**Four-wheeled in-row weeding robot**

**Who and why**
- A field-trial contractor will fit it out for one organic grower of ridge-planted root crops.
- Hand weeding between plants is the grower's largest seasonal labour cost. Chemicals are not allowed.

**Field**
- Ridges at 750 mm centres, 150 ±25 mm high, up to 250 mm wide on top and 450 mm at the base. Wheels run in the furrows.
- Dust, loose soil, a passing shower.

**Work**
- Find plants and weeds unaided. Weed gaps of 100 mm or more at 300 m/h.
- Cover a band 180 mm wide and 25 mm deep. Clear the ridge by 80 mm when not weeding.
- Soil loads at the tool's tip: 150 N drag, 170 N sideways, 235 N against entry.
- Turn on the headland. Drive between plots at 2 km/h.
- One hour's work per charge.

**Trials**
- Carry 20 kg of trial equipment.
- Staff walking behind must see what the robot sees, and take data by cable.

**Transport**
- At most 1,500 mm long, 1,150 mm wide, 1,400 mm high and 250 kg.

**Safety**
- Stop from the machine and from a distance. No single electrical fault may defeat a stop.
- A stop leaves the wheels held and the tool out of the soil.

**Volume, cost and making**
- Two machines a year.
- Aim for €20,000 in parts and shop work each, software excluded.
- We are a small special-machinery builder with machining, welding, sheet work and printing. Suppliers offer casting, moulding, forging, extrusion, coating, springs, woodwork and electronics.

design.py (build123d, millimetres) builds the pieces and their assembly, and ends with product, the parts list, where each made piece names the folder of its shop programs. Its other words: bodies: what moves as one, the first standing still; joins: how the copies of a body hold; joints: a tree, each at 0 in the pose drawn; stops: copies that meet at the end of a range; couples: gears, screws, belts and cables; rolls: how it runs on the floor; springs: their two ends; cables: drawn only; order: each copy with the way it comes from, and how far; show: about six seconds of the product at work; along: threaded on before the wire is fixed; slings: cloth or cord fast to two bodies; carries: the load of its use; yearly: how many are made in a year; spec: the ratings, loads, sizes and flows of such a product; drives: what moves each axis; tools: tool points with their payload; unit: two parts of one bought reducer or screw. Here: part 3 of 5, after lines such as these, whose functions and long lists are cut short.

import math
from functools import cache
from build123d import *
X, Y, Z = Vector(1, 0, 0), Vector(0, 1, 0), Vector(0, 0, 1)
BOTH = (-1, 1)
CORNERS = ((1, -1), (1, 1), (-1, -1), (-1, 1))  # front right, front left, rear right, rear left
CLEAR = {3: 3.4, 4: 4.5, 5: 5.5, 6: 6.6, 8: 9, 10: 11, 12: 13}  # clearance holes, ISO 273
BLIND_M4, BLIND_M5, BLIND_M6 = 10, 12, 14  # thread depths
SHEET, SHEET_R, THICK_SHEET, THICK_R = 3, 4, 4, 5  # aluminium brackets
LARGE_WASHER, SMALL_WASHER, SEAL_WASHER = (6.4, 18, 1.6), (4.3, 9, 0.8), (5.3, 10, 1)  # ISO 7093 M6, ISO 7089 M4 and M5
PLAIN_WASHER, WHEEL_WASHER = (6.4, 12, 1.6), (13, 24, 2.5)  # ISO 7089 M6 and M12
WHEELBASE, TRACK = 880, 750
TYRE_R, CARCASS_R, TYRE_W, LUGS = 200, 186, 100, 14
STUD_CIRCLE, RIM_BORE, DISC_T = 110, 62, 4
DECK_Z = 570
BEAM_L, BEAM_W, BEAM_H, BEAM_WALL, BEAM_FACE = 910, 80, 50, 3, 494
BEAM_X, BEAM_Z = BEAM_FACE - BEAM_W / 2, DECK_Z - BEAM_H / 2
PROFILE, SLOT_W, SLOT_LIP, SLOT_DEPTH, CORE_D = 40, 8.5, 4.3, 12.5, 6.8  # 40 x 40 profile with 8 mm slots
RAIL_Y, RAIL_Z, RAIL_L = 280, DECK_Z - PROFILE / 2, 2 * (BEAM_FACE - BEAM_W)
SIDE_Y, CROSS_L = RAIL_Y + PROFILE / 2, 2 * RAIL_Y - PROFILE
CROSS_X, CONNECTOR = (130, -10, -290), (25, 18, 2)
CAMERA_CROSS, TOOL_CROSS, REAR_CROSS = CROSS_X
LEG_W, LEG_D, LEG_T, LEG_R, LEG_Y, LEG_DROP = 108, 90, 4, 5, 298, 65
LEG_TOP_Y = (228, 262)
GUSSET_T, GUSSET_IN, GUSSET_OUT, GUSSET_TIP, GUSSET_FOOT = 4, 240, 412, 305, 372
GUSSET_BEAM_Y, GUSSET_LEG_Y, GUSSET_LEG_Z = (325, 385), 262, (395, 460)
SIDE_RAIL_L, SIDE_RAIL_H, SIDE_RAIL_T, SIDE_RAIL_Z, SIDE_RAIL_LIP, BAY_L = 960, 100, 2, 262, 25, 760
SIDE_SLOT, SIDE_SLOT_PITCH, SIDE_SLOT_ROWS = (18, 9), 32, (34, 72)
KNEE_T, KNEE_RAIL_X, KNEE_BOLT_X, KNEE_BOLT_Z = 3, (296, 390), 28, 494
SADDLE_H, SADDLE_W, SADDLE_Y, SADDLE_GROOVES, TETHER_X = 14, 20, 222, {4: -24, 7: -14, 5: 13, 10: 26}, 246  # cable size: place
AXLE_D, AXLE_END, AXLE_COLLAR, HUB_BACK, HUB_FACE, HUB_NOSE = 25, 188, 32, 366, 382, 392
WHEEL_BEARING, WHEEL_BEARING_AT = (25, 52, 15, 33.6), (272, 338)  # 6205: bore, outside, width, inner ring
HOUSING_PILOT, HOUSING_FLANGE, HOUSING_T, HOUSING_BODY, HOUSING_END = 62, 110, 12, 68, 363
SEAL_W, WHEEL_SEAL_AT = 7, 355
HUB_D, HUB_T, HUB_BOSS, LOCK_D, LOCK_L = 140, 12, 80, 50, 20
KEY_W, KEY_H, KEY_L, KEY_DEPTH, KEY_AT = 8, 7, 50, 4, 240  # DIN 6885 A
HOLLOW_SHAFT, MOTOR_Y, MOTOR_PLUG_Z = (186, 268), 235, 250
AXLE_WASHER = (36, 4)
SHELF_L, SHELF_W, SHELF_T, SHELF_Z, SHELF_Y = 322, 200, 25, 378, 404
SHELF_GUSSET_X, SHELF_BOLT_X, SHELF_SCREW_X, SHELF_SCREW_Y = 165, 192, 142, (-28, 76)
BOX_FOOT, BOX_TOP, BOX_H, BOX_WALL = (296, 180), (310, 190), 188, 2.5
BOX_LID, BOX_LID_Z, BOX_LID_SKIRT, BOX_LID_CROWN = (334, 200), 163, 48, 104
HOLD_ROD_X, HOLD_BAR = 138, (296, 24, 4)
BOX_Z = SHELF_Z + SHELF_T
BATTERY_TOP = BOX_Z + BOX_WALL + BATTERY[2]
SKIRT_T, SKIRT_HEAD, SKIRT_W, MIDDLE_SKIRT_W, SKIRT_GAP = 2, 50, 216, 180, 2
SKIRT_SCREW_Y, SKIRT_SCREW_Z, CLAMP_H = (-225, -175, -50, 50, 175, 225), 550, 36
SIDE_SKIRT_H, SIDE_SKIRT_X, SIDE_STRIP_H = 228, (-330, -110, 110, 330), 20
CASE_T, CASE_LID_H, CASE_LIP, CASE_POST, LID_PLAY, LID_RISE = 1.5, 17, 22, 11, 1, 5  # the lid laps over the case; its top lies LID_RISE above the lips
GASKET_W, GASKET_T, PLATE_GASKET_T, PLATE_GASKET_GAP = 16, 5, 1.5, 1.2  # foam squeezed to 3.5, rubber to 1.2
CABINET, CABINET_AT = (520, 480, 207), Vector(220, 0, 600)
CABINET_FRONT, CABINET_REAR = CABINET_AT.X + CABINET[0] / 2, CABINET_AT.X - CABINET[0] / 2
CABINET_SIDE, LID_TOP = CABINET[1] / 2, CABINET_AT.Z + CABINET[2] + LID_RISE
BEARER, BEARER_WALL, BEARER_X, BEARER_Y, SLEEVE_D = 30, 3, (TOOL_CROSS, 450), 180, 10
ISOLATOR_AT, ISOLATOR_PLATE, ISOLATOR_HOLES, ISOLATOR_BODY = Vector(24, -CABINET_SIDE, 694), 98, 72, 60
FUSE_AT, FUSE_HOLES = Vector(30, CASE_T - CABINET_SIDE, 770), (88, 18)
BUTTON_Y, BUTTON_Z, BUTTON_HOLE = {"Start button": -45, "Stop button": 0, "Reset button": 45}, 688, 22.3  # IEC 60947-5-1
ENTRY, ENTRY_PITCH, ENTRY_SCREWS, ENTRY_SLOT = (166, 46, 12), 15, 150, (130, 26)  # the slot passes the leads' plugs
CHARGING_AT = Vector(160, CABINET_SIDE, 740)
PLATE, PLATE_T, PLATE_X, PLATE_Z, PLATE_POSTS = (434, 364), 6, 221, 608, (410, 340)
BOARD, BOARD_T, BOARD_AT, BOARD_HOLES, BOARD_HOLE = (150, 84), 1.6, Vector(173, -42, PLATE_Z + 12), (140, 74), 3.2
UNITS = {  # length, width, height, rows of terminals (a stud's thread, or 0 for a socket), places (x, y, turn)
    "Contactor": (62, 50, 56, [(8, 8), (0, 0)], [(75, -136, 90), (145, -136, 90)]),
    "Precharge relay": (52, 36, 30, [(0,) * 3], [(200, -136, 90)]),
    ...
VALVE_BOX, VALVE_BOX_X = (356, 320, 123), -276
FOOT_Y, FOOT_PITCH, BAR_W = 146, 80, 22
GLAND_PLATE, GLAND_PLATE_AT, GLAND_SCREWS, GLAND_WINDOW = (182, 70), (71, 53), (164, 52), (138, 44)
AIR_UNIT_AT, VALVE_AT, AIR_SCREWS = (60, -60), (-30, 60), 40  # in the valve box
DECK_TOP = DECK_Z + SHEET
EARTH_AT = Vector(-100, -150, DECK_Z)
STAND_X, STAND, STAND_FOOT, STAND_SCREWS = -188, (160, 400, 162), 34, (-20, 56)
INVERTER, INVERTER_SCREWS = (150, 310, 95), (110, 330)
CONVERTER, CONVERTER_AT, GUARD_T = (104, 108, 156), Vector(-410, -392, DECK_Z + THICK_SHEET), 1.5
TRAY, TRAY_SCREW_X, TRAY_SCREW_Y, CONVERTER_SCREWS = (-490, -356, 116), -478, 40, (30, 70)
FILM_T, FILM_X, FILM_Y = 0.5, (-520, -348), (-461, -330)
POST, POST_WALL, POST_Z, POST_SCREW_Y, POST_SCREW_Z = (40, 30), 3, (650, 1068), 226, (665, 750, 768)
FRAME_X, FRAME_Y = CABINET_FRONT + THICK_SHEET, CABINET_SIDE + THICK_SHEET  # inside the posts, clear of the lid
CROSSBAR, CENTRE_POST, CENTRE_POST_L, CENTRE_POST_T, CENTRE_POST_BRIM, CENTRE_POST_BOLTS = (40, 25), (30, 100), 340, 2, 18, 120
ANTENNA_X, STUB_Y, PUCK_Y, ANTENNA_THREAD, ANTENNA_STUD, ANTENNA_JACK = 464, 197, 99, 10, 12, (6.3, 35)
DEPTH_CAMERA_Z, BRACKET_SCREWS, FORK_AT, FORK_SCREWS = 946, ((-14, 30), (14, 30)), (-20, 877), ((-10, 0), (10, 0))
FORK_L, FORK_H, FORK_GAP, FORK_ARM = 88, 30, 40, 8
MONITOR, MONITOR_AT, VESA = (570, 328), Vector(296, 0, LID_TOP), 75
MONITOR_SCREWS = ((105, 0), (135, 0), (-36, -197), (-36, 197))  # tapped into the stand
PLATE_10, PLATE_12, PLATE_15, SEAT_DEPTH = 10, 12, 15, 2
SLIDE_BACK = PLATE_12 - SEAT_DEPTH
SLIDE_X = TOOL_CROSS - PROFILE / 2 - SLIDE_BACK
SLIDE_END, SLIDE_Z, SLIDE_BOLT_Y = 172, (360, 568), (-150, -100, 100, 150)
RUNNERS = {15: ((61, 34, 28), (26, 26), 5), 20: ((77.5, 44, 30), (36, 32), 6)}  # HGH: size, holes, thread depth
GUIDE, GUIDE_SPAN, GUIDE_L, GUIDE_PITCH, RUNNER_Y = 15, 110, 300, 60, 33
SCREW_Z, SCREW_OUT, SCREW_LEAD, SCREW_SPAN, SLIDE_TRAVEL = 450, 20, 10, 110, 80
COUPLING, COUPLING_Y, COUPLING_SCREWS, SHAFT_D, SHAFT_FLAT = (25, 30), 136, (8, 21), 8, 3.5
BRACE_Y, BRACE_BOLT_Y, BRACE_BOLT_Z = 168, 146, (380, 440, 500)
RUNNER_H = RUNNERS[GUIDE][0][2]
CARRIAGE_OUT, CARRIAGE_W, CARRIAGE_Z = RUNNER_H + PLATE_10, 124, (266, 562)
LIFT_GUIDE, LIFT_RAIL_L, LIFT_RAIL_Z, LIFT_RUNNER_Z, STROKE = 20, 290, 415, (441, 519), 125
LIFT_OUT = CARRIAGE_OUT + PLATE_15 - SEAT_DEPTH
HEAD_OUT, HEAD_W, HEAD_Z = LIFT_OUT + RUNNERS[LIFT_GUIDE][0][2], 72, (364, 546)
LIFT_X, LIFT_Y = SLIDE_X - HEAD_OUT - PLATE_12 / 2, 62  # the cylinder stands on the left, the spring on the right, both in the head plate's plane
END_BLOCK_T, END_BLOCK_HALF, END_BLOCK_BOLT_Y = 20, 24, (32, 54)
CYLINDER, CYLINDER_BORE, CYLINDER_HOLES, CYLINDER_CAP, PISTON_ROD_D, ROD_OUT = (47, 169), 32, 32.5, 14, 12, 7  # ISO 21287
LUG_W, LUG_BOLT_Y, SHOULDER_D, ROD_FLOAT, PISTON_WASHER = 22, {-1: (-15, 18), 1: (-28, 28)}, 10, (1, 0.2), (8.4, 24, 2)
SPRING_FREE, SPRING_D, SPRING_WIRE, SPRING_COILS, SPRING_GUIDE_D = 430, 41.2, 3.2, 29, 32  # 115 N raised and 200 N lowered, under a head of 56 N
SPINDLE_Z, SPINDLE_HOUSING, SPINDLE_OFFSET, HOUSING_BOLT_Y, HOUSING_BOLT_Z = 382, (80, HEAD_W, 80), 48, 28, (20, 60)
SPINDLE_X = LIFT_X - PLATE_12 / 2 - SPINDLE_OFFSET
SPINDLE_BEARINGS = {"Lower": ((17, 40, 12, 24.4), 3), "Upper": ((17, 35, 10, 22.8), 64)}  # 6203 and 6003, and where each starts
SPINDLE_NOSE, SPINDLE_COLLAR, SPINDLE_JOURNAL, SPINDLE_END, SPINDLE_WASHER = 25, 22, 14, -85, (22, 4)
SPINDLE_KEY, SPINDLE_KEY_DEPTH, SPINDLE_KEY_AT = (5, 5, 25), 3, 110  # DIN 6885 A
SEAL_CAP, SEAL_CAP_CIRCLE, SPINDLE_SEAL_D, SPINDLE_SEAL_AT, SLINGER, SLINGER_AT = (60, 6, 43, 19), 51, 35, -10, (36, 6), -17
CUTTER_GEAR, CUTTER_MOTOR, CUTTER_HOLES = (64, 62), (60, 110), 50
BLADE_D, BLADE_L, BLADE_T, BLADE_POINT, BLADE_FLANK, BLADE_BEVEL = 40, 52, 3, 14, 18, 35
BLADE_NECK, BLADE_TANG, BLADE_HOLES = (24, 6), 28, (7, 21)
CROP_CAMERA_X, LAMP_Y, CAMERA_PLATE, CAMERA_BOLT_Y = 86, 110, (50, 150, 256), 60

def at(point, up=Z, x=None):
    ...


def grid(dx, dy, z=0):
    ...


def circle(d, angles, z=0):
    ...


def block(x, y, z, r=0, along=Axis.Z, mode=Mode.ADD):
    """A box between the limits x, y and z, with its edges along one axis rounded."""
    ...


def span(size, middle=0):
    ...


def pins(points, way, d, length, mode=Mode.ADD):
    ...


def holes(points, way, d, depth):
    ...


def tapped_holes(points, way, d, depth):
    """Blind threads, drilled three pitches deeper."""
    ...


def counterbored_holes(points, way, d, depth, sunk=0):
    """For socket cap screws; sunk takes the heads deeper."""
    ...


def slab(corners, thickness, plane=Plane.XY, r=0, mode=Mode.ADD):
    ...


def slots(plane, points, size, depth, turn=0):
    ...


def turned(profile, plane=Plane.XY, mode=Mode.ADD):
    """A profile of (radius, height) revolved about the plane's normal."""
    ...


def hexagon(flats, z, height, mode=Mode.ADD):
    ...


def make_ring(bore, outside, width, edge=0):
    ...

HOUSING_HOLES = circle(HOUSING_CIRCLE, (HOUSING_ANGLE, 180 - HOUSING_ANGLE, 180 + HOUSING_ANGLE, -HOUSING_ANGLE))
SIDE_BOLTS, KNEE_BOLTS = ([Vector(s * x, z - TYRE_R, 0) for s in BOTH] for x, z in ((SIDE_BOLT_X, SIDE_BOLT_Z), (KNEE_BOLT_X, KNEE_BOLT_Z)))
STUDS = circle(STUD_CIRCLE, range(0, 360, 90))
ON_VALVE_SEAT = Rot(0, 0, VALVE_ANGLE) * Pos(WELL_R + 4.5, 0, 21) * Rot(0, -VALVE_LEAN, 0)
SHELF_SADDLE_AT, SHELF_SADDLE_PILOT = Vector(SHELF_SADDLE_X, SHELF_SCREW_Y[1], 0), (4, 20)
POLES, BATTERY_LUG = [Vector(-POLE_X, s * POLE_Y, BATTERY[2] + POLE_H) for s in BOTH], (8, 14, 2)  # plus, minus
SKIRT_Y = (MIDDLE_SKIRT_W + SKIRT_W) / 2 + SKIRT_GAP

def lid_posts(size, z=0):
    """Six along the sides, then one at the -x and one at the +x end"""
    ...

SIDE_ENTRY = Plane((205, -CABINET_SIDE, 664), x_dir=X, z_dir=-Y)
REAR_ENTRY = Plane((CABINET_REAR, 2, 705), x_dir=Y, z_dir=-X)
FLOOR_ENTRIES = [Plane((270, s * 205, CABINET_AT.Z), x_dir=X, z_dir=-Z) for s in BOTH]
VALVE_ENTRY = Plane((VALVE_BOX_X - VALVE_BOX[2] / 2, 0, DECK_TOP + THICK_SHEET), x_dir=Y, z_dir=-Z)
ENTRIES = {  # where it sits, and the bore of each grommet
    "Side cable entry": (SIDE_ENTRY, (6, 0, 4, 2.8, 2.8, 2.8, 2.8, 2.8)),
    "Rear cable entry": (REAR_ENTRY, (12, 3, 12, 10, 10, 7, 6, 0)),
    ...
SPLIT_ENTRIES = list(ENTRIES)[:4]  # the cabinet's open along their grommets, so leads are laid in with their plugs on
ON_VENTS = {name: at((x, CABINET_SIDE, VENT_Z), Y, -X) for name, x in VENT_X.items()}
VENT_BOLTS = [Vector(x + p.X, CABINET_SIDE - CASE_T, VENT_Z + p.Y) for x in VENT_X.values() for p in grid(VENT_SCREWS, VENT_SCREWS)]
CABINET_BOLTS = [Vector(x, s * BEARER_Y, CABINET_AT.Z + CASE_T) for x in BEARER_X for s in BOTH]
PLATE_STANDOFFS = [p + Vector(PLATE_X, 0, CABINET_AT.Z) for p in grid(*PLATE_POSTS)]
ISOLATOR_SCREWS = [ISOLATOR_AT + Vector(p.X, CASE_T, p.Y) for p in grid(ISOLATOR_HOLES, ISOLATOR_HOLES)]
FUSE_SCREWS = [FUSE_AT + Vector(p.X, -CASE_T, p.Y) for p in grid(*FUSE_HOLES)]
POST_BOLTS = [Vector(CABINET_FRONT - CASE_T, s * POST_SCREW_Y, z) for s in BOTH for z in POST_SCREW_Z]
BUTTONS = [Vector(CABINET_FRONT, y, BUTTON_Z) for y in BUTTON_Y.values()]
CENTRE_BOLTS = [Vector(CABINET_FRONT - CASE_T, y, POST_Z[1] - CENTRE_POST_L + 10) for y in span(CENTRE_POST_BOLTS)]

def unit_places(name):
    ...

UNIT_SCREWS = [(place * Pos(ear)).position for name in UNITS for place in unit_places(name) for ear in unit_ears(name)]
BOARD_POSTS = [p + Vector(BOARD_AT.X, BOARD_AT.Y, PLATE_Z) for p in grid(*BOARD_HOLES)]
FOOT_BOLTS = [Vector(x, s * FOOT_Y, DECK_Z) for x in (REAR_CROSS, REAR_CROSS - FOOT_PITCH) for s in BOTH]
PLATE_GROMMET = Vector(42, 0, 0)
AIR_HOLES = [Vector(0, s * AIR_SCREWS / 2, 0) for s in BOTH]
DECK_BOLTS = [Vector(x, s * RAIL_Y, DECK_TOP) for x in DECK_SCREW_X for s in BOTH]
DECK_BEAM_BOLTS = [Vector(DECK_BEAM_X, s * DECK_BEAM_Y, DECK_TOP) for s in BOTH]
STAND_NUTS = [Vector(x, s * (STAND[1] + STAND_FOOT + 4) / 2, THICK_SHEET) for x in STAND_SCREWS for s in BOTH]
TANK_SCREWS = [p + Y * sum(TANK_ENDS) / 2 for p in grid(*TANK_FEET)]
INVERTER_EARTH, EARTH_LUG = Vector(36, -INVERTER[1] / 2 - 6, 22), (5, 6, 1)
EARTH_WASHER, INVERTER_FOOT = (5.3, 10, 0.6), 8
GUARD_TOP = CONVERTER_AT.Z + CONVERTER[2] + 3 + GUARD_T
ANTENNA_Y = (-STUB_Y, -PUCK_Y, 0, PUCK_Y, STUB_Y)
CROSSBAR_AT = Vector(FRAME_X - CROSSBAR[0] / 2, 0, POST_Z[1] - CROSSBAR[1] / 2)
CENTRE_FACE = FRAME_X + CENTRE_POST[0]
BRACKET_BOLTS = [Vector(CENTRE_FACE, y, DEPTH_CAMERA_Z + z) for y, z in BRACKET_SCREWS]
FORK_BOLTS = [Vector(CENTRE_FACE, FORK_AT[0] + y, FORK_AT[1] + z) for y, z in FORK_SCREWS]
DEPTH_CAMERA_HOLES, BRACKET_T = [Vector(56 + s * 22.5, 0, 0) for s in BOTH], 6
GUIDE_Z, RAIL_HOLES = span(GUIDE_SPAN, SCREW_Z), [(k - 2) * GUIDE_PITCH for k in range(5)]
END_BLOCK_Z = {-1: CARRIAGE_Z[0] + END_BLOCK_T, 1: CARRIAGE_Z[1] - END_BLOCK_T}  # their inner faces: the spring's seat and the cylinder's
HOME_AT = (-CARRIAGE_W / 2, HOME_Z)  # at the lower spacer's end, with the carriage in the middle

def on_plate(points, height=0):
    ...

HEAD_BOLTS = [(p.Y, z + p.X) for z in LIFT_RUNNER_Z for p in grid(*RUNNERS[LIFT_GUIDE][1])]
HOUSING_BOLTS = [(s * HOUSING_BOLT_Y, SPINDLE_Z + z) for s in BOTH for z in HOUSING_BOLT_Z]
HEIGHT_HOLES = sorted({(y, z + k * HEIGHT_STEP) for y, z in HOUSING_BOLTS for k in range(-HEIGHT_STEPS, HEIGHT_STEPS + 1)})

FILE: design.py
LUG_THREADS = {s: on_plate([(-s * y, z) for y in LUG_BOLT_Y[s]], PLATE_12 / 2) for s, z in zip(BOTH, HEAD_Z)}  # in the lower and the upper edge


@cache
def make_head_plate():
    """It lies like the slide's plates."""
    with BuildPart() as part:
        block(span(HEAD_W), [z - SCREW_Z for z in HEAD_Z], (0, PLATE_12))
        counterbored_holes(on_plate(HEAD_BOLTS, PLATE_12), -Z, 5, PLATE_12)
        holes(on_plate(HEIGHT_HOLES), Z, 6, PLATE_12)
        for s, points in LUG_THREADS.items():
            tapped_holes(points, Y * -s, 6, BLIND_M6)
    return part.part


END_BLOCK_FACE = SLIDE_X - CARRIAGE_OUT - PLATE_15 - LIFT_X
END_BLOCK_THREADS = [Vector(END_BLOCK_FACE, y - LIFT_Y, END_BLOCK_T / 2) for y in END_BLOCK_BOLT_Y]
CYLINDER_SCREWS = grid(CYLINDER_HOLES, CYLINDER_HOLES)


@cache
def make_end_block():
    """About the middle of its inner face. The cylinder hangs under the upper one; the spring and its guide stand on the lower one."""
    face, half, heel = END_BLOCK_FACE, END_BLOCK_HALF, RUNNERS[LIFT_GUIDE][0][1] / 2 + 2 - LIFT_Y
    with BuildPart() as part:
        slab([(face, half), (-half, half), (-half, -half), (10, -half), (14, heel), (face, heel)], END_BLOCK_T)
        fillet([edge for edge in part.edges().filter_by(Axis.Z) if edge.center().X < face - 1], 8)
        counterbored_holes([p + Z * END_BLOCK_T for p in (Vector(), *CYLINDER_SCREWS)], -Z, 6, END_BLOCK_T)
        tapped_holes(END_BLOCK_THREADS, -X, 6, BLIND_M5)
    return part.part


LUG_HOLES = {s: [Vector(0, y, 0) for y in bolts] for s, bolts in LUG_BOLT_Y.items()}
PISTON_HOLE, SPRING_HOLE = SHOULDER_D + ROD_FLOAT[0], SPRING_GUIDE_D + 1.5


def lug(edge, eye, bore):
    """An arm on the head plate's lower (-1) or upper edge, flush with one of its faces."""
    tail = LUG_BOLT_Y[edge][0] - 8
    with BuildSketch() as outline:
        with Locations((-PLATE_12 / 2, tail)):
            Rectangle(LUG_W, LIFT_Y - tail, align=(Align.MIN, Align.MIN))
        with Locations((0, LIFT_Y)):
            Circle(eye / 2)
        fillet(outline.vertices().filter_by(lambda v: v.Y < LIFT_Y), 3)
    extrude(outline.sketch, PLATE_10)
    holes([(0, LIFT_Y, 0)], Z, bore, PLATE_10)
    holes(LUG_HOLES[edge], Z, CLEAR[6], PLATE_10)


@cache
def make_piston_lug():
    """The piston rod floats in its eye on a shoulder screw, so only the rail guides the head."""
    with BuildPart() as part:
        lug(-1, 34, PISTON_HOLE)
    return part.part


@cache
def make_spring_lug():
    with BuildPart() as part:
        lug(1, 2 * END_BLOCK_HALF, SPRING_HOLE)
    return part.part


SHOULDER_L, SHOULDER_THREAD = PLATE_10 + ROD_FLOAT[1], 13


@cache
def make_shoulder_screw():
    """About its shoulder."""
    r, top = SHOULDER_D / 2, SHOULDER_L + 7
    with BuildPart() as part:
        turned([(0, -SHOULDER_THREAD), (4, -SHOULDER_THREAD), (4, 0), (r, 0), (r, SHOULDER_L), (8, SHOULDER_L), (8, top - 0.5), (7.5, top), (0, top)])
        hexagon(5, top - 4, 4, Mode.SUBTRACT)
    return part.part


SPRING_FITTED, SPRING_GUIDE_L = HEAD_Z[1] - END_BLOCK_Z[-1], CARRIAGE_Z[1] - END_BLOCK_Z[-1]


def make_lift_spring():
    return make_ring(SPRING_D - 2 * SPRING_WIRE, SPRING_D, SPRING_FITTED)


@cache
def make_spring_guide():
    """It keeps the spring straight and on both its seats."""
    r = SPRING_GUIDE_D / 2
    with BuildPart() as part:
        turned([(0, 0), (r, 0), (r, SPRING_GUIDE_L - 1), (r - 1, SPRING_GUIDE_L), (0, SPRING_GUIDE_L)])
        tapped_holes([(0, 0, 0)], Z, 6, SPRING_GUIDE_THREAD)
    return part.part


SPRING_GUIDE_THREAD, REED_L = 24, 24
CYLINDER_PORTS = [Vector(-CYLINDER[0] / 2 - 16, 0, z) for z in (8, CYLINDER[1] - 8)]  # rod side, cap side
REEDS = [Vector(0, CYLINDER[0] / 2 + 2, z) for z in (20, CYLINDER[1] - 20 - REED_L)]


@cache
def make_cylinder():
    """About its rod end, with two fittings and the reed switches."""
    side, length = CYLINDER
    with BuildPart() as part:
        block(span(side), span(side), (0, length), 5)
        holes([(0, 0, CYLINDER_CAP)], Z, CYLINDER_BORE, length - 2 * CYLINDER_CAP)
        holes([(0, 0, 0)], Z, PISTON_ROD_D + 0.06, CYLINDER_CAP)
        holes([p + Z * length for p in CYLINDER_SCREWS], -Z, 6, BLIND_M6)
        pins(CYLINDER_PORTS, X, 14, 16)
        for p in REEDS:
            block(span(6), span(5, p.Y), (p.Z, p.Z + REED_L))
    return part.part


@cache
def make_piston_rod():
    """About the cylinder's rod end, drawn in."""
    rod, piston, top, under = PISTON_ROD_D / 2, CYLINDER_BORE / 2 - 0.03, CYLINDER[1] - CYLINDER_CAP, CYLINDER_CAP + STROKE
    with BuildPart() as part:
        turned([(0, -ROD_OUT), (rod, -ROD_OUT), (rod, under), (piston, under), (piston, top), (0, top)])
        for s in BOTH:
            block(span(PISTON_ROD_D), span(2, s * rod), (-ROD_OUT, -1), mode=Mode.SUBTRACT)  # spanner flats
        holes([(0, 0, -ROD_OUT)], Z, 8, BLIND_M6)
    return part.part


# Cutter

(LOWER_BEARING, LOWER_AT), (UPPER_BEARING, UPPER_AT) = SPINDLE_BEARINGS.values()
LOWER_TOP, UPPER_TOP, GEAR_TOP = LOWER_AT + LOWER_BEARING[2], UPPER_AT + UPPER_BEARING[2], SPINDLE_HOUSING[2] + CUTTER_GEAR[1]
CUTTER_SCREWS, CAP_SCREWS = grid(CUTTER_HOLES, CUTTER_HOLES, SPINDLE_HOUSING[2]), circle(SEAL_CAP_CIRCLE, range(45, 360, 90))
HOUSING_BORES = [(LOWER_BEARING[1] - 0.016, LOWER_TOP), (UPPER_BEARING[1] + 1, UPPER_AT - 2), (UPPER_BEARING[1] - 0.016, SPINDLE_HOUSING[2])]  # seats N7
HOUSING_X = (SPINDLE_OFFSET - SPINDLE_HOUSING[0], SPINDLE_OFFSET)


@cache
def make_spindle_housing():
    """Closed all round, and bored from below. The lower bearing sits between the step and the seal cap, and takes the thrust."""
    _, width, height = SPINDLE_HOUSING
    with BuildPart() as part:
        block(HOUSING_X, span(width), (0, height))
        for d, depth in HOUSING_BORES:
            holes([(0, 0, 0)], Z, d, depth)
        for (d, _), z, way in ((HOUSING_BORES[0], 0, Z), (HOUSING_BORES[2], height, -Z)):
            turned([(0, 0), (d / 2 + 0.5, 0), (d / 2, 0.5), (0, 0.5)], Plane((0, 0, z), z_dir=way), Mode.SUBTRACT)
        holes([(HOUSING_X[0], y, z - SPINDLE_Z) for y, z in HOUSING_BOLTS], X, CLEAR[6], SPINDLE_HOUSING[0])
        tapped_holes(CUTTER_SCREWS, -Z, 5, BLIND_M4)
        tapped_holes(CAP_SCREWS, Z, 4, BLIND_M4)
    return part.part


@cache
def make_seal_cap():
    """Its skirt hangs round the slinger and is open below, so soil and water fall out."""
    rim, t, nose, length = SEAL_CAP
    pilot, seat, land, skirt, floor = LOWER_BEARING[1] / 2 - 0.03, SPINDLE_SEAL_D / 2 - 0.02, SPINDLE_COLLAR / 2 + 3, SLINGER[0] / 2 + 1, SPINDLE_SEAL_AT + SEAL_W
    with BuildPart() as part:
        turned([(seat, LOWER_AT), (pilot - 0.5, LOWER_AT), (pilot, LOWER_AT - 0.5), (pilot, 0), (rim / 2, 0), (rim / 2, -t), (nose / 2, -t), (nose / 2, -length),
                (skirt, -length), (skirt, SPINDLE_SEAL_AT), (seat + 0.5, SPINDLE_SEAL_AT), (seat, SPINDLE_SEAL_AT + 0.5), (seat, floor), (land, floor), (land, 0), (seat, 0)])
        holes(CAP_SCREWS, -Z, CLEAR[4], t)
    return part.part


SPINDLE_SEAT, SPINDLE_TOP = LOWER_BEARING[0] + 0.006, GEAR_TOP - 1
BLADE_THREADS = [Vector(0, BLADE_T / 2, SPINDLE_END + z) for z in BLADE_HOLES]


@cache
def make_spindle():
    """In the housing's coordinates. Bearing seats 17 k6; the seal's track is hardened. The blade lies on a flat and butts on its shoulder."""
    nose, collar, seat, journal = SPINDLE_NOSE / 2, SPINDLE_COLLAR / 2, SPINDLE_SEAT / 2, SPINDLE_JOURNAL / 2 - 0.01
    with BuildPart() as part:
        turned([(0, SPINDLE_END), (nose - 1, SPINDLE_END), (nose, SPINDLE_END + 1), (nose, SLINGER_AT), (collar, SLINGER_AT), (collar, LOWER_AT - 1), (collar - 0.5, LOWER_AT),
                (seat, LOWER_AT), (seat, UPPER_TOP - 1), (seat - 0.5, UPPER_TOP - 0.5), (journal, UPPER_TOP - 0.5),
                (journal, SPINDLE_TOP - 0.5), (journal - 0.5, SPINDLE_TOP), (0, SPINDLE_TOP)])
        block(span(SPINDLE_NOSE), (-nose, BLADE_T / 2), (SPINDLE_END, SPINDLE_END + BLADE_TANG), mode=Mode.SUBTRACT)
        holes(BLADE_THREADS, Y, 5, nose)
        slots(Plane((0, SPINDLE_KEY_DEPTH - SPINDLE_JOURNAL / 2, SPINDLE_KEY_AT), x_dir=Z, z_dir=-Y), [(0, 0)], SPINDLE_KEY[:0:-1], SPINDLE_KEY[1])
        tapped_holes([(0, 0, SPINDLE_TOP)], -Z, 5, BLIND_M5 + 2)
    return part.part


def make_spindle_spacer():
    """Faced to suit at assembly, so that the gearbox's bearings carry no thrust."""
    return make_ring(LOWER_BEARING[0] + 0.5, SPINDLE_COLLAR, UPPER_AT - LOWER_TOP, 0.4)


def make_spindle_sleeve():
    """The slinger: it turns inside the seal cap's skirt."""
    return make_ring(SPINDLE_COLLAR - 0.05, *SLINGER, 0.4)


def make_spindle_washer():
    return make_ring(CLEAR[5], *SPINDLE_WASHER, 0.4)


CUTTER_AXIS = SPINDLE_HOUSING[2] + CUTTER_GEAR[1] / 2
CUTTER_PLUG = Vector(0, 20 - CUTTER_GEAR[0] / 2 - CUTTER_MOTOR[1], CUTTER_AXIS - CUTTER_MOTOR[0] / 2 - 20)


@cache
def make_cutter_motor():
    """In the housing's coordinates: the bevel gearbox, and the motor on its right with the lead's gland underneath."""
    (side, height), (d, length), face = CUTTER_GEAR, CUTTER_MOTOR, SPINDLE_HOUSING[2]
    with BuildPart() as part:
        block(span(side), span(side), (face, GEAR_TOP), 5)
        pins([(0, 0, face)], -Z, UPPER_BEARING[1] - 0.06, 2.5)
        turned([(0, 0), (d / 2 - 3, 0), (d / 2 - 3, 4), (d / 2, 4), (d / 2, length - 4), (d / 2 - 4, length), (0, length)], Plane((0, -side / 2, CUTTER_AXIS), z_dir=-Y))
        pins([CUTTER_PLUG], Z, 20, 24)
        holes([(0, 0, UPPER_TOP)], Z, SPINDLE_COLLAR + 0.1, 2 * height)
        holes(CUTTER_SCREWS, Z, CLEAR[5], height)
    return part.part


@cache
def make_cutter_shaft():
    """The gearbox's hollow shaft."""
    length = GEAR_TOP + 1 - UPPER_TOP
    with BuildPart() as part:
        add(make_ring(SPINDLE_JOURNAL, SPINDLE_COLLAR, length))
        block(span(SPINDLE_KEY[0] + 0.02), (-SPINDLE_JOURNAL / 2 - 2.3, 0), (0, length), mode=Mode.SUBTRACT)
    return part.part


BLADE_TIP_AT, BLADE_CORNER = Vector(0, -BLADE_L), Vector(-BLADE_D / 2, BLADE_POINT - BLADE_L)
BLADE_EDGES = [(BLADE_CORNER + Y * BLADE_L, BLADE_CORNER - Y * 10), (2 * BLADE_CORNER - BLADE_TIP_AT, 2 * BLADE_TIP_AT - BLADE_CORNER)]  # one wing's flank and lip, drawn on past their ends


def blade_blank():
    """A pointed spade on a neck, about the spindle's end."""
    neck, free = BLADE_NECK
    wing = [(BLADE_CORNER.X, BLADE_CORNER.Y), (BLADE_CORNER.X, BLADE_CORNER.Y + BLADE_FLANK), (-neck / 2, -free), (-neck / 2, BLADE_TANG)]
    with BuildPart() as part:
        with BuildSketch() as outline:
            Polygon((0, -BLADE_L), *((-x, y) for x, y in wing), *reversed(wing), align=None)
            fillet(outline.vertices().filter_by(lambda v: abs(v.Y + free) < 0.1), 8)
        extrude(amount=BLADE_T)
        holes([(0, y, 0) for y in BLADE_HOLES], Z, CLEAR[5], BLADE_T)
    return part.part


@cache
def make_blade():
    """Its wings are ground from opposite faces, so it cuts whichever way round it is fitted.
    The neck is the weak link: on a stone it bends at about 1,250 N, before anything above it yields."""
    run = BLADE_T / math.tan(math.radians(BLADE_BEVEL))
    with BuildPart() as bevels:
        for start, end in BLADE_EDGES:
            way = (end - start).normalized()
            slab([(0, 0), (run, BLADE_T), (0, BLADE_T)], (end - start).length, Plane(start, x_dir=Z.cross(way), z_dir=way))
    with BuildPart() as part:
        add(blade_blank())
        add([bevels.part, bevels.part.rotate(Axis((0, 0, BLADE_T / 2), Y), 180)], mode=Mode.SUBTRACT)
    return part.part


# Crop camera

CROP_CAMERA_PLUG, LAMP_PLUG = Vector(33, 0, -24), Vector(73, 0, -13)
CROP_CAMERA_HOLES, LAMP_HOLES = [Vector(0, s * 16, 0) for s in BOTH], [Vector(x, 0, 0) for x in (-22, 14)]

@cache
def make_camera_plate():
    """About the camera's axis."""
    rear, front, width = CAMERA_PLATE
    with BuildPart() as part:
        block((rear - CROP_CAMERA_X, front - CROP_CAMERA_X), span(width), (0, SHEET), 6)
        holes([(CAMERA_CROSS - CROP_CAMERA_X, s * CAMERA_BOLT_Y, 0) for s in BOTH], Z, CLEAR[6], SHEET)
        holes(CROP_CAMERA_HOLES + [p + Y * s * LAMP_Y for s in BOTH for p in LAMP_HOLES], Z, CLEAR[4], SHEET)
    return part.part


@cache
def make_crop_camera():
    with BuildPart() as part:
        block(span(50), span(50), (-48, 0), 5)
        turned([(0, -48), (19, -48), (19, -70), (22, -72), (22, -84), (17, -84), (17, -80), (0, -80)])
        pins([CROP_CAMERA_PLUG], -X, 14, 10)
        holes(CROP_CAMERA_HOLES, -Z, 4, 8)
    return part.part


@cache
def make_lamp():
    with BuildPart() as part:
        block(span(130), span(36), (-26, 0), 4, Axis.X)
        holes([(x, 0, -26) for x in range(-50, 51, 20)], Z, 15, 2)
        pins([LAMP_PLUG], -X, 12, 10)
        holes(LAMP_HOLES, -Z, 4, 8)
    return part.part


# Where the copies lie. A fastener's own +z is the side that it comes from.

def on_axle(out, points=(Vector(),), way=1):
    """At all four wheels, so far from the middle plane; way -1 faces inward."""
    return [at((sx * WHEELBASE / 2, sy * out, TYRE_R), Y * sy, X * -sy) * at(p, Z * way, X) for sx, sy in CORNERS for p in points]


def on_slide(points, out, x=-Y):
    return [at((SLIDE_X - out, y, z), -X, x) for y, z in points]


def on_screw(y, way=1):
    return at((SLIDE_X - SCREW_OUT, y, SCREW_Z), Y * way, Z * way)


def on_spindle(z, way=1):
    return at((SPINDLE_X, 0, SPINDLE_Z + z), Z * way, X)


def on_side(s, out, x, z):
    return at((x, s * out, z), Y * s, X * -s)


def each(points, up, shift=Vector(), on=Location()):
    return [on * at(Vector(p) + shift, up) for p in points]


def turn(point, s):
    """As built for s = 1, and turned half round for s = -1."""
    return Location(point, 90 - 90 * s)


def entry_screws(entries, z, way=1):
    return [e.location * at((s * ENTRY_SCREWS / 2, 0, z), Z * way) for e in entries for s in BOTH]


def stacked(places, height):
    return [place * Pos(0, 0, height) for place in places]


VALVE_BOX_Z, UNDER_RAILS = VALVE_ENTRY.origin.Z, DECK_Z - PROFILE
ON_VALVE_BOX = at((VALVE_BOX_X, 0, VALVE_BOX_Z + VALVE_BOX[0] / 2), -X, Z)
ON_GLAND_PLATE = ON_VALVE_BOX * at((GLAND_PLATE_AT[0], -VALVE_BOX[1] / 2 - PLATE_GASKET_GAP, GLAND_PLATE_AT[1]), -Y, X)
ON_STAND, ON_COMPRESSOR = Pos(STAND_X, 0, DECK_TOP), Pos(STAND_X, 0, DECK_TOP + STAND[2])
ON_CONVERTER, ON_CABINET, ON_MONITOR = Pos(CONVERTER_AT), Pos(CABINET_AT), Pos(MONITOR_AT)
ON_CYLINDER, ON_CAMERA = Pos(LIFT_X, LIFT_Y, END_BLOCK_Z[1] - CYLINDER[1]), Pos(CROP_CAMERA_X, 0, UNDER_RAILS - SHEET)
ON_PISTON_LUG, ON_SPRING_LUG, SPRING_SEAT = Pos(LIFT_X, 0, HEAD_Z[0] - PLATE_10), turn((LIFT_X, 0, HEAD_Z[1]), -1), Vector(LIFT_X, -LIFT_Y, END_BLOCK_Z[-1])
END_BLOCKS, ON_END_PLATE = [at((LIFT_X, s * LIFT_Y, z), Z * s, X) for s, z in END_BLOCK_Z.items()], on_screw(-SLIDE_END, -1)
ON_BRACKET, ON_FORK = Pos(CENTRE_FACE, 0, DEPTH_CAMERA_Z), Pos(CENTRE_FACE, *FORK_AT)
ON_ISOLATOR, ON_FUSE = at(ISOLATOR_AT, -Y, X), at(FUSE_AT, Y, X)
SERVO_Y, GUSSET_FACE, SKIRT_FACE = SLIDE_END + PLATE_10, BEAM_FACE + GUSSET_T, SIDE_Y - SIDE_RAIL_T - SKIRT_T
VALVE_LID, GASKET_MIDDLE = VALVE_BOX[2] + LID_RISE, (LID_RISE - CASE_T) / 2
CONNECTORS = [at((x, s * (CROSS_L / 2 + SLOT_LIP), RAIL_Z), Y * s, X) for s in BOTH for x in CROSS_X]
KNEE_SCREWS = [on_side(sy, SIDE_Y, sx * x, RAIL_Z) for sx, sy in CORNERS for x in KNEE_RAIL_X]
SADDLES = [at((x, s * SADDLE_Y, UNDER_RAILS), -Z, Y * s) for x in (CAMERA_CROSS, REAR_CROSS) for s in BOTH] + [at((TETHER_X, RAIL_Y, UNDER_RAILS), -Z, X)]
SHELF_SADDLE = at(SHELF_SADDLE_AT + Vector(0, SHELF_Y, SHELF_Z), -Z, -X)  # lets the tether go outside the wheels' track
BRACE_SCREWS = [at((x, s * BRACE_BOLT_Y, UNDER_RAILS), -Z, Y) for x in CROSS_X[:2] for s in BOTH]
TERMINALS = [Pos(p + Vector(0, s * SHELF_Y, BOX_Z + BOX_WALL)) for p in POLES for s in BOTH]
LID_SCREWS = each(lid_posts(CABINET, LID_TOP), Z, X * CABINET_AT.X) + each(lid_posts(VALVE_BOX, VALVE_LID), Z, on=ON_VALVE_BOX)
MONITOR_SEATS = each(MONITOR_SCREWS[:2], -Z, MONITOR_AT - Z * (CASE_T + THICK_SHEET)) + each(MONITOR_SCREWS[2:], -Z, MONITOR_AT - Z * CASE_T)
WALL_SCREWS = each(FUSE_SCREWS, -Y) + each([Vector(unit) + p for unit in (AIR_UNIT_AT, VALVE_AT) for p in AIR_HOLES], -Z, on=ON_VALVE_BOX)
FOOT_SCREWS = each(FOOT_BOLTS, Z, Z * (VALVE_BOX_Z + CASE_T + THICK_SHEET - DECK_Z))
SLIDE_SCREWS, MIDDLE = on_slide([(y, RAIL_Z) for y in SLIDE_BOLT_Y], SEAT_DEPTH), [(0, SCREW_Z)]

PLACES = {
    "Cross member": [at((x, 0, RAIL_Z), Y, X) for x in CROSS_X],
    "Connector plate": CONNECTORS,
    "Upper rail": [at((0, s * RAIL_Y, RAIL_Z), X, Y) for s in BOTH],
    "Front beam": [turn((BEAM_X, 0, BEAM_Z), 1)],
    "Rear beam": [turn((-BEAM_X, 0, BEAM_Z), -1)],
    "Beam plug": [on_side(sy, BEAM_L / 2, sx * BEAM_X, BEAM_Z) for sx, sy in CORNERS],
    "Rail slot nut": [at(p - Z * SHEET, Z, X) for p in DECK_BOLTS] + [on_side(sy, SIDE_Y, sx * SHELF_BOLT_X, RAIL_Z) for sx, sy in CORNERS]
    + KNEE_SCREWS + SADDLES[4:],
    "Cross slot nut": [at((TOOL_CROSS, s * BEARER_Y, DECK_Z), Z, Y) for s in BOTH] + [at((SLIDE_X + SLIDE_BACK, y, RAIL_Z), -X, Y) for y in SLIDE_BOLT_Y]
    + [at((CAMERA_CROSS, s * CAMERA_BOLT_Y, UNDER_RAILS), -Z, Y) for s in BOTH] + [at(p, Z, Y) for p in FOOT_BOLTS[:2]] + BRACE_SCREWS + SADDLES[:4],
    "Leg rivet nut": [at((sx * WHEELBASE / 2, sy * y, DECK_Z - BEAM_H)) for sx, sy in CORNERS for y in LEG_TOP_Y],
    "Gusset rivet nut": [at((sx * BEAM_FACE, sy * y, BEAM_Z), X * -sx) for sx, sy in CORNERS for y in GUSSET_BEAM_Y],
    "Knee rivet nut": [at((sx * RAIL_L / 2, sy * y, BEAM_Z), X * sx) for sx, sy in CORNERS for y in GUSSET_BEAM_Y],
    "Deck rivet nut": each(DECK_BEAM_BOLTS, -Z, Z * -SHEET),
    "Skirt rivet nut": [at((s * BEAM_FACE, y, SKIRT_SCREW_Z), X * -s) for s in (1, -1) for y in SKIRT_SCREW_Y],
    "Top rivet nut": each([(BEARER_X[1], s * BEARER_Y, DECK_Z) for s in BOTH] + [(TRAY_SCREW_X, CONVERTER_AT.Y + s * TRAY_SCREW_Y, DECK_Z) for s in BOTH], -Z),
    "Leg": on_axle(LEG_Y),
    "Corner gusset": [at((sx * (BEAM_FACE + GUSSET_T / 2), sy * GUSSET_IN, GUSSET_FOOT), X * sy, Y * sy) for sx, sy in CORNERS],
    "Knee shim": on_axle(LEG_Y, [Y * KNEE_BOLTS[0].Y]),
    "Knee plate": [place for place, (sx, sy) in zip(on_axle(SIDE_Y), CORNERS) if sx != sy],
    "Mirrored knee plate": [place for place, (sx, sy) in zip(on_axle(SIDE_Y), CORNERS) if sx == sy],
    "Cable saddle": [*SADDLES, SHELF_SADDLE],
    "Saddle washer": stacked([*SADDLES, SHELF_SADDLE], SADDLE_H),
    "Side rail": [on_side(s, SIDE_Y, 0, SIDE_RAIL_Z) for s in BOTH],
    "Bearing housing": on_axle(LEG_Y),
    "Wheel bearing inner ring": on_axle(0, [Z * z for z in WHEEL_BEARING_AT]),
    "Wheel bearing outer ring": on_axle(0, [Z * z for z in WHEEL_BEARING_AT]),
    "Bearing spacer": on_axle(WHEEL_BEARING_AT[0] + WHEEL_BEARING[2]),
    "Wheel seal": on_axle(WHEEL_SEAL_AT),
    "Axle": on_axle(AXLE_END),
    "Drive spacer": on_axle(HOLLOW_SHAFT[1]),
    "Key": [p * at(Y * (AXLE_D / 2 - KEY_DEPTH), Y, Z) for p in on_axle(KEY_AT)],
    "Gearmotor": on_axle(LEG_Y - LEG_T),
    "Gearmotor hollow shaft": on_axle(HOLLOW_SHAFT[0]),
    "Axle washer": on_axle(HOLLOW_SHAFT[0], way=-1),
    "Hub": on_axle(HUB_BACK),
    "Locking assembly": on_axle(HUB_NOSE - LOCK_L),
    "Rim": on_axle(TRACK / 2),
    "Wheel washer": on_axle(HUB_FACE + DISC_T, STUDS),
    "Tyre valve": [place * ON_VALVE_SEAT for place in on_axle(TRACK / 2)],
    "Tyre": [at((sx * WHEELBASE / 2, sy * TRACK / 2, TYRE_R), -Y, X) for sx, sy in CORNERS],
    "Shelf gusset": [turn((s * SHELF_GUSSET_X, s * SIDE_Y, SHELF_Z), s) for s in BOTH],
    "Mirrored shelf gusset": [turn((s * SHELF_GUSSET_X, -s * SIDE_Y, SHELF_Z), s) for s in BOTH],
    "Shelf": [turn((0, s * SHELF_Y, SHELF_Z), s) for s in BOTH],
    "Battery box": [Pos(0, s * SHELF_Y, BOX_Z) for s in BOTH],
    "Battery": [Pos(0, s * SHELF_Y, BOX_Z + BOX_WALL) for s in BOTH],
    "Terminal fuse": TERMINALS[:2],
    "Battery lug": TERMINALS[2:],
    "Hold-down bar": [Pos(0, s * SHELF_Y, BATTERY_TOP) for s in BOTH],
    "Battery lid": [Pos(0, s * SHELF_Y, BOX_Z + BOX_LID_Z) for s in BOTH],
    "Skirt batten": [at((BEAM_FACE, 0, SKIRT_SCREW_Z), X, Y), at((-BEAM_FACE - SKIRT_T, 0, SKIRT_SCREW_Z), -X, Y)],
    "Outer skirt": [Pos(GUSSET_FACE, s * SKIRT_Y, DECK_Z) for s in BOTH],
    "Middle skirt": [Pos(GUSSET_FACE, 0, DECK_Z)],
    "Skirt clamp": [at((GUSSET_FACE + SKIRT_T, 0, SKIRT_SCREW_Z), X, Y)],
    "Rear skirt": [turn((-BEAM_FACE, 0, DECK_Z), -1)],
    "Side skirt": [on_side(s, SKIRT_FACE, 0, SIDE_RAIL_Z + SIDE_STRIP_H / 2) for s in BOTH],
    "Side strip": [on_side(s, SKIRT_FACE - SHEET, 0, SIDE_RAIL_Z + SIDE_STRIP_H / 2) for s in BOTH],
    "Bearer": [Pos(x, 0, DECK_Z + BEARER / 2) for x in BEARER_X],
    "Bearer sleeve": each(CABINET_BOLTS, -Z, Z * -CASE_T),
    "Large washer": each(CABINET_BOLTS, Z) + FOOT_SCREWS,
    **{name: [ON_CABINET] for name in ("Cabinet", "Cabinet front", "Cabinet rear")},
    **{name: [entry.location] for name, (entry, _) in ENTRIES.items()},
    **{name + " clasp": [ENTRIES[name][0].location] for name in SPLIT_ENTRIES},
    **{name: [place] for name, place in ON_VENTS.items()},
    "Charging socket": [at(CHARGING_AT, Y)],
    "Mounting plate": [Pos(PLATE_X, 0, PLATE_Z)],
    "Controller board": [Pos(BOARD_AT)],
    **{name: unit_places(name) for name in UNITS},
    "Isolator": [ON_ISOLATOR],
    "Isolator knob": [ON_ISOLATOR],
    "Main fuse": [ON_FUSE],
    **{name + part: [at(p, X)] for name, p in zip(BUTTON_Y, BUTTONS) for part in ("", " cap")},
    "Button nut": each(BUTTONS, -X, X * -CASE_T) + [at(CHARGING_AT - Y * CASE_T, -Y)],
    "Cabinet gasket": [ON_CABINET * Pos(0, 0, CABINET[2] + GASKET_MIDDLE)],
    "Cabinet lid": [Pos(CABINET_AT.X, 0, LID_TOP)],
    "Lid washer": LID_SCREWS + MONITOR_SEATS,
    "Wall washer": WALL_SCREWS,
    "Monitor plate": [ON_MONITOR * Pos(0, 0, -CASE_T - THICK_SHEET)],
    "Monitor": [ON_MONITOR],
    "Screen": [ON_MONITOR],
    "Post bar": [at((x, s * POST_SCREW_Y, (POST_SCREW_Z[0] + POST_SCREW_Z[-1]) / 2), way, Z) for x, way in ((CABINET_FRONT, X), (CABINET_FRONT - CASE_T, -X)) for s in BOTH],
    "Right post": [Location((FRAME_X + POST_WALL, -FRAME_Y - POST_WALL, POST_Z[0]), 90)],
    "Left post": [Location((FRAME_X + POST_WALL, FRAME_Y + POST_WALL, POST_Z[0]), 180)],
    "Antenna rivet nut": each([(ANTENNA_X, y, POST_Z[1]) for y in ANTENNA_Y], -Z),
    "Post rivet nut": each(BRACKET_BOLTS + FORK_BOLTS, -X),
    "Crossbar": [Pos(CROSSBAR_AT)],
    "Brim rivet nut": each([(FRAME_X, p.Y, CROSSBAR_AT.Z) for p in CENTRE_BOLTS], -X),
    "Brim spacer": each(CENTRE_BOLTS, X, X * CASE_T),
    "Centre post": [Pos(CENTRE_FACE, 0, POST_Z[1])],
    "Stub antenna": [Pos(ANTENNA_X, s * STUB_Y, POST_Z[1]) for s in BOTH],
    "Satellite antenna": [Pos(ANTENNA_X, s * PUCK_Y, POST_Z[1]) for s in BOTH],
    "Correction antenna": [Pos(ANTENNA_X, 0, POST_Z[1])],
    "Camera bracket": [ON_BRACKET],
    "Depth camera": [ON_BRACKET],
    "Camera fork": [ON_FORK],
    "Cable flap": [Pos(193, -CABINET_SIDE, 752)],
    "Corner strap": [Pos(FRAME_X + POST_WALL, -FRAME_Y - POST_WALL, 684)],
    "Radio stop": [on_side(-1, FRAME_Y + POST_WALL + SKIRT_T, 366, 700)],
    "Front band": [at((CABINET_FRONT, 0, 619), X, Y)],
    "Side band": [on_side(-1, CABINET_SIDE, CABINET_AT.X, 619)],
    "Deck": [Pos(0, 0, DECK_Z)],
    "Earth washer": [Pos(EARTH_AT + Z * SHEET)],
    "Earth lug": [Location(EARTH_AT + Z * (SHEET + EARTH_WASHER[2]), 90)],
    "Foot bar": [Pos(REAR_CROSS - FOOT_PITCH / 2, s * FOOT_Y, z) for z in (DECK_TOP, VALVE_BOX_Z + CASE_T) for s in BOTH],
    **{name: [ON_VALVE_BOX] for name in ("Valve box", "Valve box base", "Valve box roof")},
    "Air unit": [ON_VALVE_BOX * Pos(*AIR_UNIT_AT, CASE_T)],
    "Lift valve": [ON_VALVE_BOX * Pos(*VALVE_AT, CASE_T)],
    "Silencer": [VALVE_ENTRY.location * Pos(s * ENTRY_PITCH / 2, 0, ENTRY[2]) for s in BOTH],
    "Gland plate gasket": [ON_GLAND_PLATE * Pos(0, 0, -(PLATE_GASKET_T + PLATE_GASKET_GAP) / 2)],
    "Gland plate": [ON_GLAND_PLATE],
    "Gland plate rim": [ON_GLAND_PLATE * Pos(0, 0, CASE_T)],
    "Plate grommet": [ON_GLAND_PLATE * at(PLATE_GROMMET + Z * CASE_T, -Z)],
    "Valve box gasket": [ON_VALVE_BOX * Pos(0, 0, VALVE_BOX[2] + GASKET_MIDDLE)],
    "Valve box lid": [ON_VALVE_BOX * Pos(0, 0, VALVE_LID)],
    "Keyboard mat": [Pos(VALVE_BOX_X - VALVE_BOX[2] / 2 + 5, 0, VALVE_BOX_Z + VALVE_BOX[0])],
    "Keyboard": [Pos(-358, 5, VALVE_BOX_Z + VALVE_BOX[0] + SHEET)],
    "Inverter": [ON_STAND],
    "Compressor stand": [ON_STAND],
    **{name: [ON_COMPRESSOR] for name in ("Air tank", "Pump", "Manifold", "Pressure switch", "Regulator", "Air coupler")},
    "Converter tray": [ON_CONVERTER],
    "Converter": [ON_CONVERTER],
    "Converter guard": [ON_CONVERTER],
    "Film hood": [Pos(CONVERTER_AT.X, CONVERTER_AT.Y, GUARD_TOP)],
    "Mouse": [Pos(-402, -374, GUARD_TOP + FILM_T)],
    "Slide plate": on_slide(MIDDLE, 0),
    "Slide washer": SLIDE_SCREWS,
    "Slide brace": [Pos(SLIDE_X + SLIDE_BACK, BRACE_Y, UNDER_RAILS)],
    "Mirrored slide brace": [Pos(SLIDE_X + SLIDE_BACK, -BRACE_Y, UNDER_RAILS)],
    "Guide rail": on_slide([(0, z) for z in GUIDE_Z], 0),
    "Runner": on_slide([(s * RUNNER_Y, z) for s in BOTH for z in GUIDE_Z], 0),
    "Carriage spacer": [on_slide([(0, z)], RUNNER_H, Y * s)[0] for s, z in zip(BOTH, GUIDE_Z)],
    "Carriage plate": on_slide(MIDDLE, CARRIAGE_OUT),
    **{name: [on_screw(0)] for name in ("Ball screw", "Ball nut", "Nut block")},
    **{name: [on_screw(s * SCREW_SPAN, s) for s in BOTH] for name in ("Pillow block", "Screw bearing inner ring", "Screw bearing outer ring")},
    "Bumper": [on_screw(s * SCREW_SPAN, -s) for s in BOTH],
    "Servo plate": [on_screw(SLIDE_END)],
    "Servo": [on_screw(SERVO_Y)],
    "Servo shaft": [on_screw(SERVO_Y)],
    "Coupling": [on_screw(COUPLING_Y)],
    "End plate": [ON_END_PLATE],
    "Home switch": [at((SLIDE_X + SLIDE_BACK, *HOME_AT), X)],
    "Bellows": [on_screw(s * CARRIAGE_W / 2, s) for s in BOTH],
    "Lift rail": on_slide([(0, LIFT_RAIL_Z)], LIFT_OUT, Z),
    "Lift runner": on_slide([(0, z) for z in LIFT_RUNNER_Z], LIFT_OUT, Z),
    "End block": END_BLOCKS,
    "Head plate": on_slide(MIDDLE, HEAD_OUT),
    "Cylinder": [ON_CYLINDER],
    "Piston rod": [ON_CYLINDER],
    "Piston washer": [Pos(LIFT_X, LIFT_Y, HEAD_Z[0])],
    "Piston lug": [ON_PISTON_LUG],
    "Piston screw": [at((LIFT_X, LIFT_Y, HEAD_Z[0]), -Z)],
    "Spring guide": [Pos(SPRING_SEAT)],
    "Lift spring": [Pos(SPRING_SEAT)],
    "Spring lug": [ON_SPRING_LUG],
    **{name: [on_spindle(0)] for name in ("Spindle housing", "Seal cap", "Spindle", "Cutter motor")},
    **{f"{name} spindle bearing {ring} ring": [on_spindle(z)] for name, (_, z) in SPINDLE_BEARINGS.items() for ring in ("inner", "outer")},
    "Spindle spacer": [on_spindle(LOWER_TOP)],
    "Spindle seal": [on_spindle(SPINDLE_SEAL_AT + SEAL_W, -1)],
    "Spindle sleeve": [on_spindle(SLINGER_AT)],
    "Spindle key": [on_spindle(SPINDLE_KEY_AT) * at(Y * (SPINDLE_KEY_DEPTH - SPINDLE_JOURNAL / 2), -Y, Z)],
    "Cutter motor shaft": [on_spindle(UPPER_TOP)],
    "Spindle washer": [on_spindle(GEAR_TOP + 1)],
    "Blade": [on_spindle(SPINDLE_END) * at(Y * BLADE_T / 2, -Y, X)],
    "Camera plate": [ON_CAMERA],
    "Crop camera": [ON_CAMERA],
    "Lamp": [ON_CAMERA * Pos(0, s * LAMP_Y, 0) for s in BOTH],
}

FASTENERS = {
    "Cross screw": ("ISO7380 M8x25", stacked(CONNECTORS, CONNECTOR[2])),
    "Rail screw": ("ISO4762 M8x25", [at((sx * (RAIL_L / 2 + BEAM_WALL), sy * RAIL_Y, RAIL_Z), X * sx) for sx, sy in CORNERS]),
    "Leg screw": ("ISO4762 M8x20", [at(p.position - Z * LEG_T, -Z) for p in PLACES["Leg rivet nut"]]),
    "Gusset bolt": ("ISO4017 M8x20", [p * at(Z * -GUSSET_T, -Z) for p in PLACES["Gusset rivet nut"]]),
    "Gusset screw": ("ISO7380 M8x20", [at((sx * GUSSET_FACE, sy * GUSSET_LEG_Y, z), X * sx) for sx, sy in CORNERS for z in GUSSET_LEG_Z]),
    "Gusset nut": ("ISO7040 M8", [at((sx * (BEAM_FACE - LEG_T), sy * GUSSET_LEG_Y, z), X * -sx) for sx, sy in CORNERS for z in GUSSET_LEG_Z]),
    "Knee rail screw": ("ISO7380 M6x12", stacked(KNEE_SCREWS, KNEE_T)),
    "Knee beam bolt": ("ISO4017 M8x16", [p * at(Z * -KNEE_T, -Z) for p in PLACES["Knee rivet nut"]]),
    "Knee leg screw": ("ISO7380 M8x20", on_axle(SIDE_Y + KNEE_T, KNEE_BOLTS)),
    "Knee nut": ("ISO7040 M8", on_axle(LEG_Y - LEG_T, KNEE_BOLTS, -1)),
    "Saddle screw": ("ISO7380 M6x25", stacked(SADDLES, SADDLE_H + LARGE_WASHER[2])),
    "Side rail screw": ("ISO7380 M8x16", on_axle(SIDE_Y, SIDE_BOLTS)),
    "Side rail nut": ("ISO7040 M8", on_axle(LEG_Y - LEG_T, SIDE_BOLTS, -1)),
    "Housing screw": ("ISO4762 M8x30", on_axle(LEG_Y + HOUSING_T, HOUSING_HOLES)),
    "Axle screw": ("ISO4762 M10x25", on_axle(HOLLOW_SHAFT[0] - AXLE_WASHER[1], way=-1)),
    "Wheel stud": ("ISO4017 M12x45", on_axle(HUB_FACE - HUB_T, STUDS, -1)),
    "Wheel nut": ("ISO7040 M12", on_axle(HUB_FACE + DISC_T + WHEEL_WASHER[2], STUDS)),
    "Shelf top bolt": ("ISO4017 M6x12", [on_side(sy, SIDE_Y + SHEET, sx * SHELF_BOLT_X, RAIL_Z) for sx, sy in CORNERS]),
    "Shelf foot bolt": ("ISO4017 M6x16", [on_side(sy, SIDE_Y + SHEET, sx * SHELF_BOLT_X, SIDE_RAIL_Z + SIDE_SLOT_ROWS[1]) for sx, sy in CORNERS]),
    "Shelf foot nut": ("ISO7040 M6", [at((sx * SHELF_BOLT_X, sy * LEG_Y, SIDE_RAIL_Z + SIDE_SLOT_ROWS[1]), Y * -sy) for sx, sy in CORNERS]),
    "Shelf screw": ("TAPPING 4.2x19", [at((sx * SHELF_SCREW_X, sy * (SHELF_Y + y), SHELF_Z - SHEET), -Z) for sx, sy in CORNERS for y in SHELF_SCREW_Y]),
    "Shelf saddle screw": ("TAPPING 5.5x32", stacked([SHELF_SADDLE], SADDLE_H + LARGE_WASHER[2])),
    "Hold-down rod": ("ROD M6x260", [at((sx * HOLD_ROD_X, sy * SHELF_Y, BATTERY_TOP + 13)) for sx, sy in CORNERS]),
    "Hold-down nut": ("ISO7040 M6", [at((sx * HOLD_ROD_X, sy * SHELF_Y, z), up) for z, up in ((BATTERY_TOP + HOLD_BAR[2], Z), (SHELF_Z - SHEET, -Z)) for sx, sy in CORNERS]),
    "Terminal bolt": ("ISO4017 M8x12", stacked(TERMINALS, BATTERY_LUG[2])),
    "Front skirt screw": ("ISO7380 M5x16", each([(GUSSET_FACE + SKIRT_T + SHEET, y, SKIRT_SCREW_Z) for y in SKIRT_SCREW_Y], X)),
    "Rear skirt screw": ("ISO7380 M5x12", each([(-GUSSET_FACE - SKIRT_T, y, SKIRT_SCREW_Z) for y in SKIRT_SCREW_Y], -X)),
    "Side skirt screw": ("ISO7380 M5x16", [on_side(s, SIDE_Y, x, SIDE_RAIL_Z + SIDE_STRIP_H / 2) for s in BOTH for x in SIDE_SKIRT_X]),
    "Side skirt nut": ("ISO7040 M5", [at((x, s * (SKIRT_FACE - SHEET), SIDE_RAIL_Z + SIDE_STRIP_H / 2), Y * -s) for s in BOTH for x in SIDE_SKIRT_X]),
    "Cabinet screw": ("ISO4762 M6x45", each(CABINET_BOLTS, Z, Z * LARGE_WASHER[2])),
    "Cabinet clinch nut": ("CLINCH M5", entry_screws([SIDE_ENTRY, *FLOOR_ENTRIES], -CASE_T, -1)),
    "Rear clinch nut": ("CLINCH M5", entry_screws([REAR_ENTRY], -CASE_T, -1)),
    "Entry screw": ("ISO7380 M5x16", entry_screws([SIDE_ENTRY, REAR_ENTRY, *FLOOR_ENTRIES], ENTRY[2])),
    "Plate standoff": ("STANDOFF M5x8", each(PLATE_STANDOFFS, Z)),
    "Plate screw": ("ISO7380 M5x12", each(PLATE_STANDOFFS, Z, Z * (PLATE_Z + PLATE_T - CABINET_AT.Z))),
    "Board standoff": ("STANDOFF M3x12", each(BOARD_POSTS, Z)),
    "Board screw": ("ISO7380 M3x6", each(grid(*BOARD_HOLES, BOARD_T), Z, BOARD_AT)),
    "Unit screw": ("ISO7380 M4x8", each(UNIT_SCREWS, Z)),
    "Isolator screw": ("ISO4762 M4x8", each(ISOLATOR_SCREWS, Y)),
    "Vent screw": ("ISO7380 M4x8", each(VENT_BOLTS, -Y)),
    "Fuse screw": ("ISO7380 M4x10", stacked(WALL_SCREWS[:4], SMALL_WASHER[2])),
    "Lid standoff": ("STANDOFF M5x5", each(lid_posts(CABINET, CABINET[2] - CASE_T), Z, CABINET_AT)),
    "Lid screw": ("ISO7380 M5x8", stacked(LID_SCREWS[:8], SEAL_WASHER[2])),
    "Monitor screw": ("ISO7380 M5x16", stacked(MONITOR_SEATS[:2], SEAL_WASHER[2])),
    "Monitor foot screw": ("ISO7380 M5x12", stacked(MONITOR_SEATS[2:], SEAL_WASHER[2])),
    "Post screw": ("ISO7380 M5x20", each(POST_BOLTS, X, X * (CASE_T + THICK_SHEET + POST_WALL))),
    "Post nut": ("ISO7040 M5", each(POST_BOLTS, -X, X * -THICK_SHEET)),
    "Brim top screw": ("ISO7380 M5x12", [p * at(Z * -CENTRE_POST_T, -Z) for p in PLACES["Brim rivet nut"]]),
    "Brim foot screw": ("ISO7380 M5x16", stacked(PLACES["Brim spacer"], THICK_SHEET + CENTRE_POST_T)),
    "Brim nut": ("ISO7040 M5", each(CENTRE_BOLTS, -X)),
    "Bracket screw": ("ISO4762 M4x16", each(BRACKET_BOLTS, X, X * BRACKET_T) + each(FORK_BOLTS, X, X * FORK_ARM)),
    "Depth camera screw": ("ISO7380 M3x10", each(DEPTH_CAMERA_HOLES, Z, Z * BRACKET_T, ON_BRACKET)),
    "Deck screw": ("ISO7380 M6x12", each(DECK_BOLTS + DECK_BEAM_BOLTS, Z)),
    "Earth stud": ("STUD M5x12", [Pos(EARTH_AT)]),

    "Earth nut": ("ISO7040 M5", [Pos(EARTH_AT + Z * (SHEET + EARTH_WASHER[2] + EARTH_LUG[2]))]),
    "Deck clinch nut": ("CLINCH M5", each(grid(*INVERTER_SCREWS, -SHEET), -Z, on=ON_STAND)),
    "Inverter screw": ("ISO7380 M5x10", each(grid(*INVERTER_SCREWS, SHEET), Z, on=ON_STAND)),
    "Stand clinch nut": ("CLINCH M5", each(STAND_NUTS, Z, on=ON_STAND)),
    "Stand screw": ("ISO7380 M5x10", each(STAND_NUTS, -Z, Z * -(THICK_SHEET + SHEET), ON_STAND)),
    "Tank screw": ("ISO7380 M6x12", each(TANK_SCREWS, -Z, Z * -THICK_SHEET, ON_COMPRESSOR)),
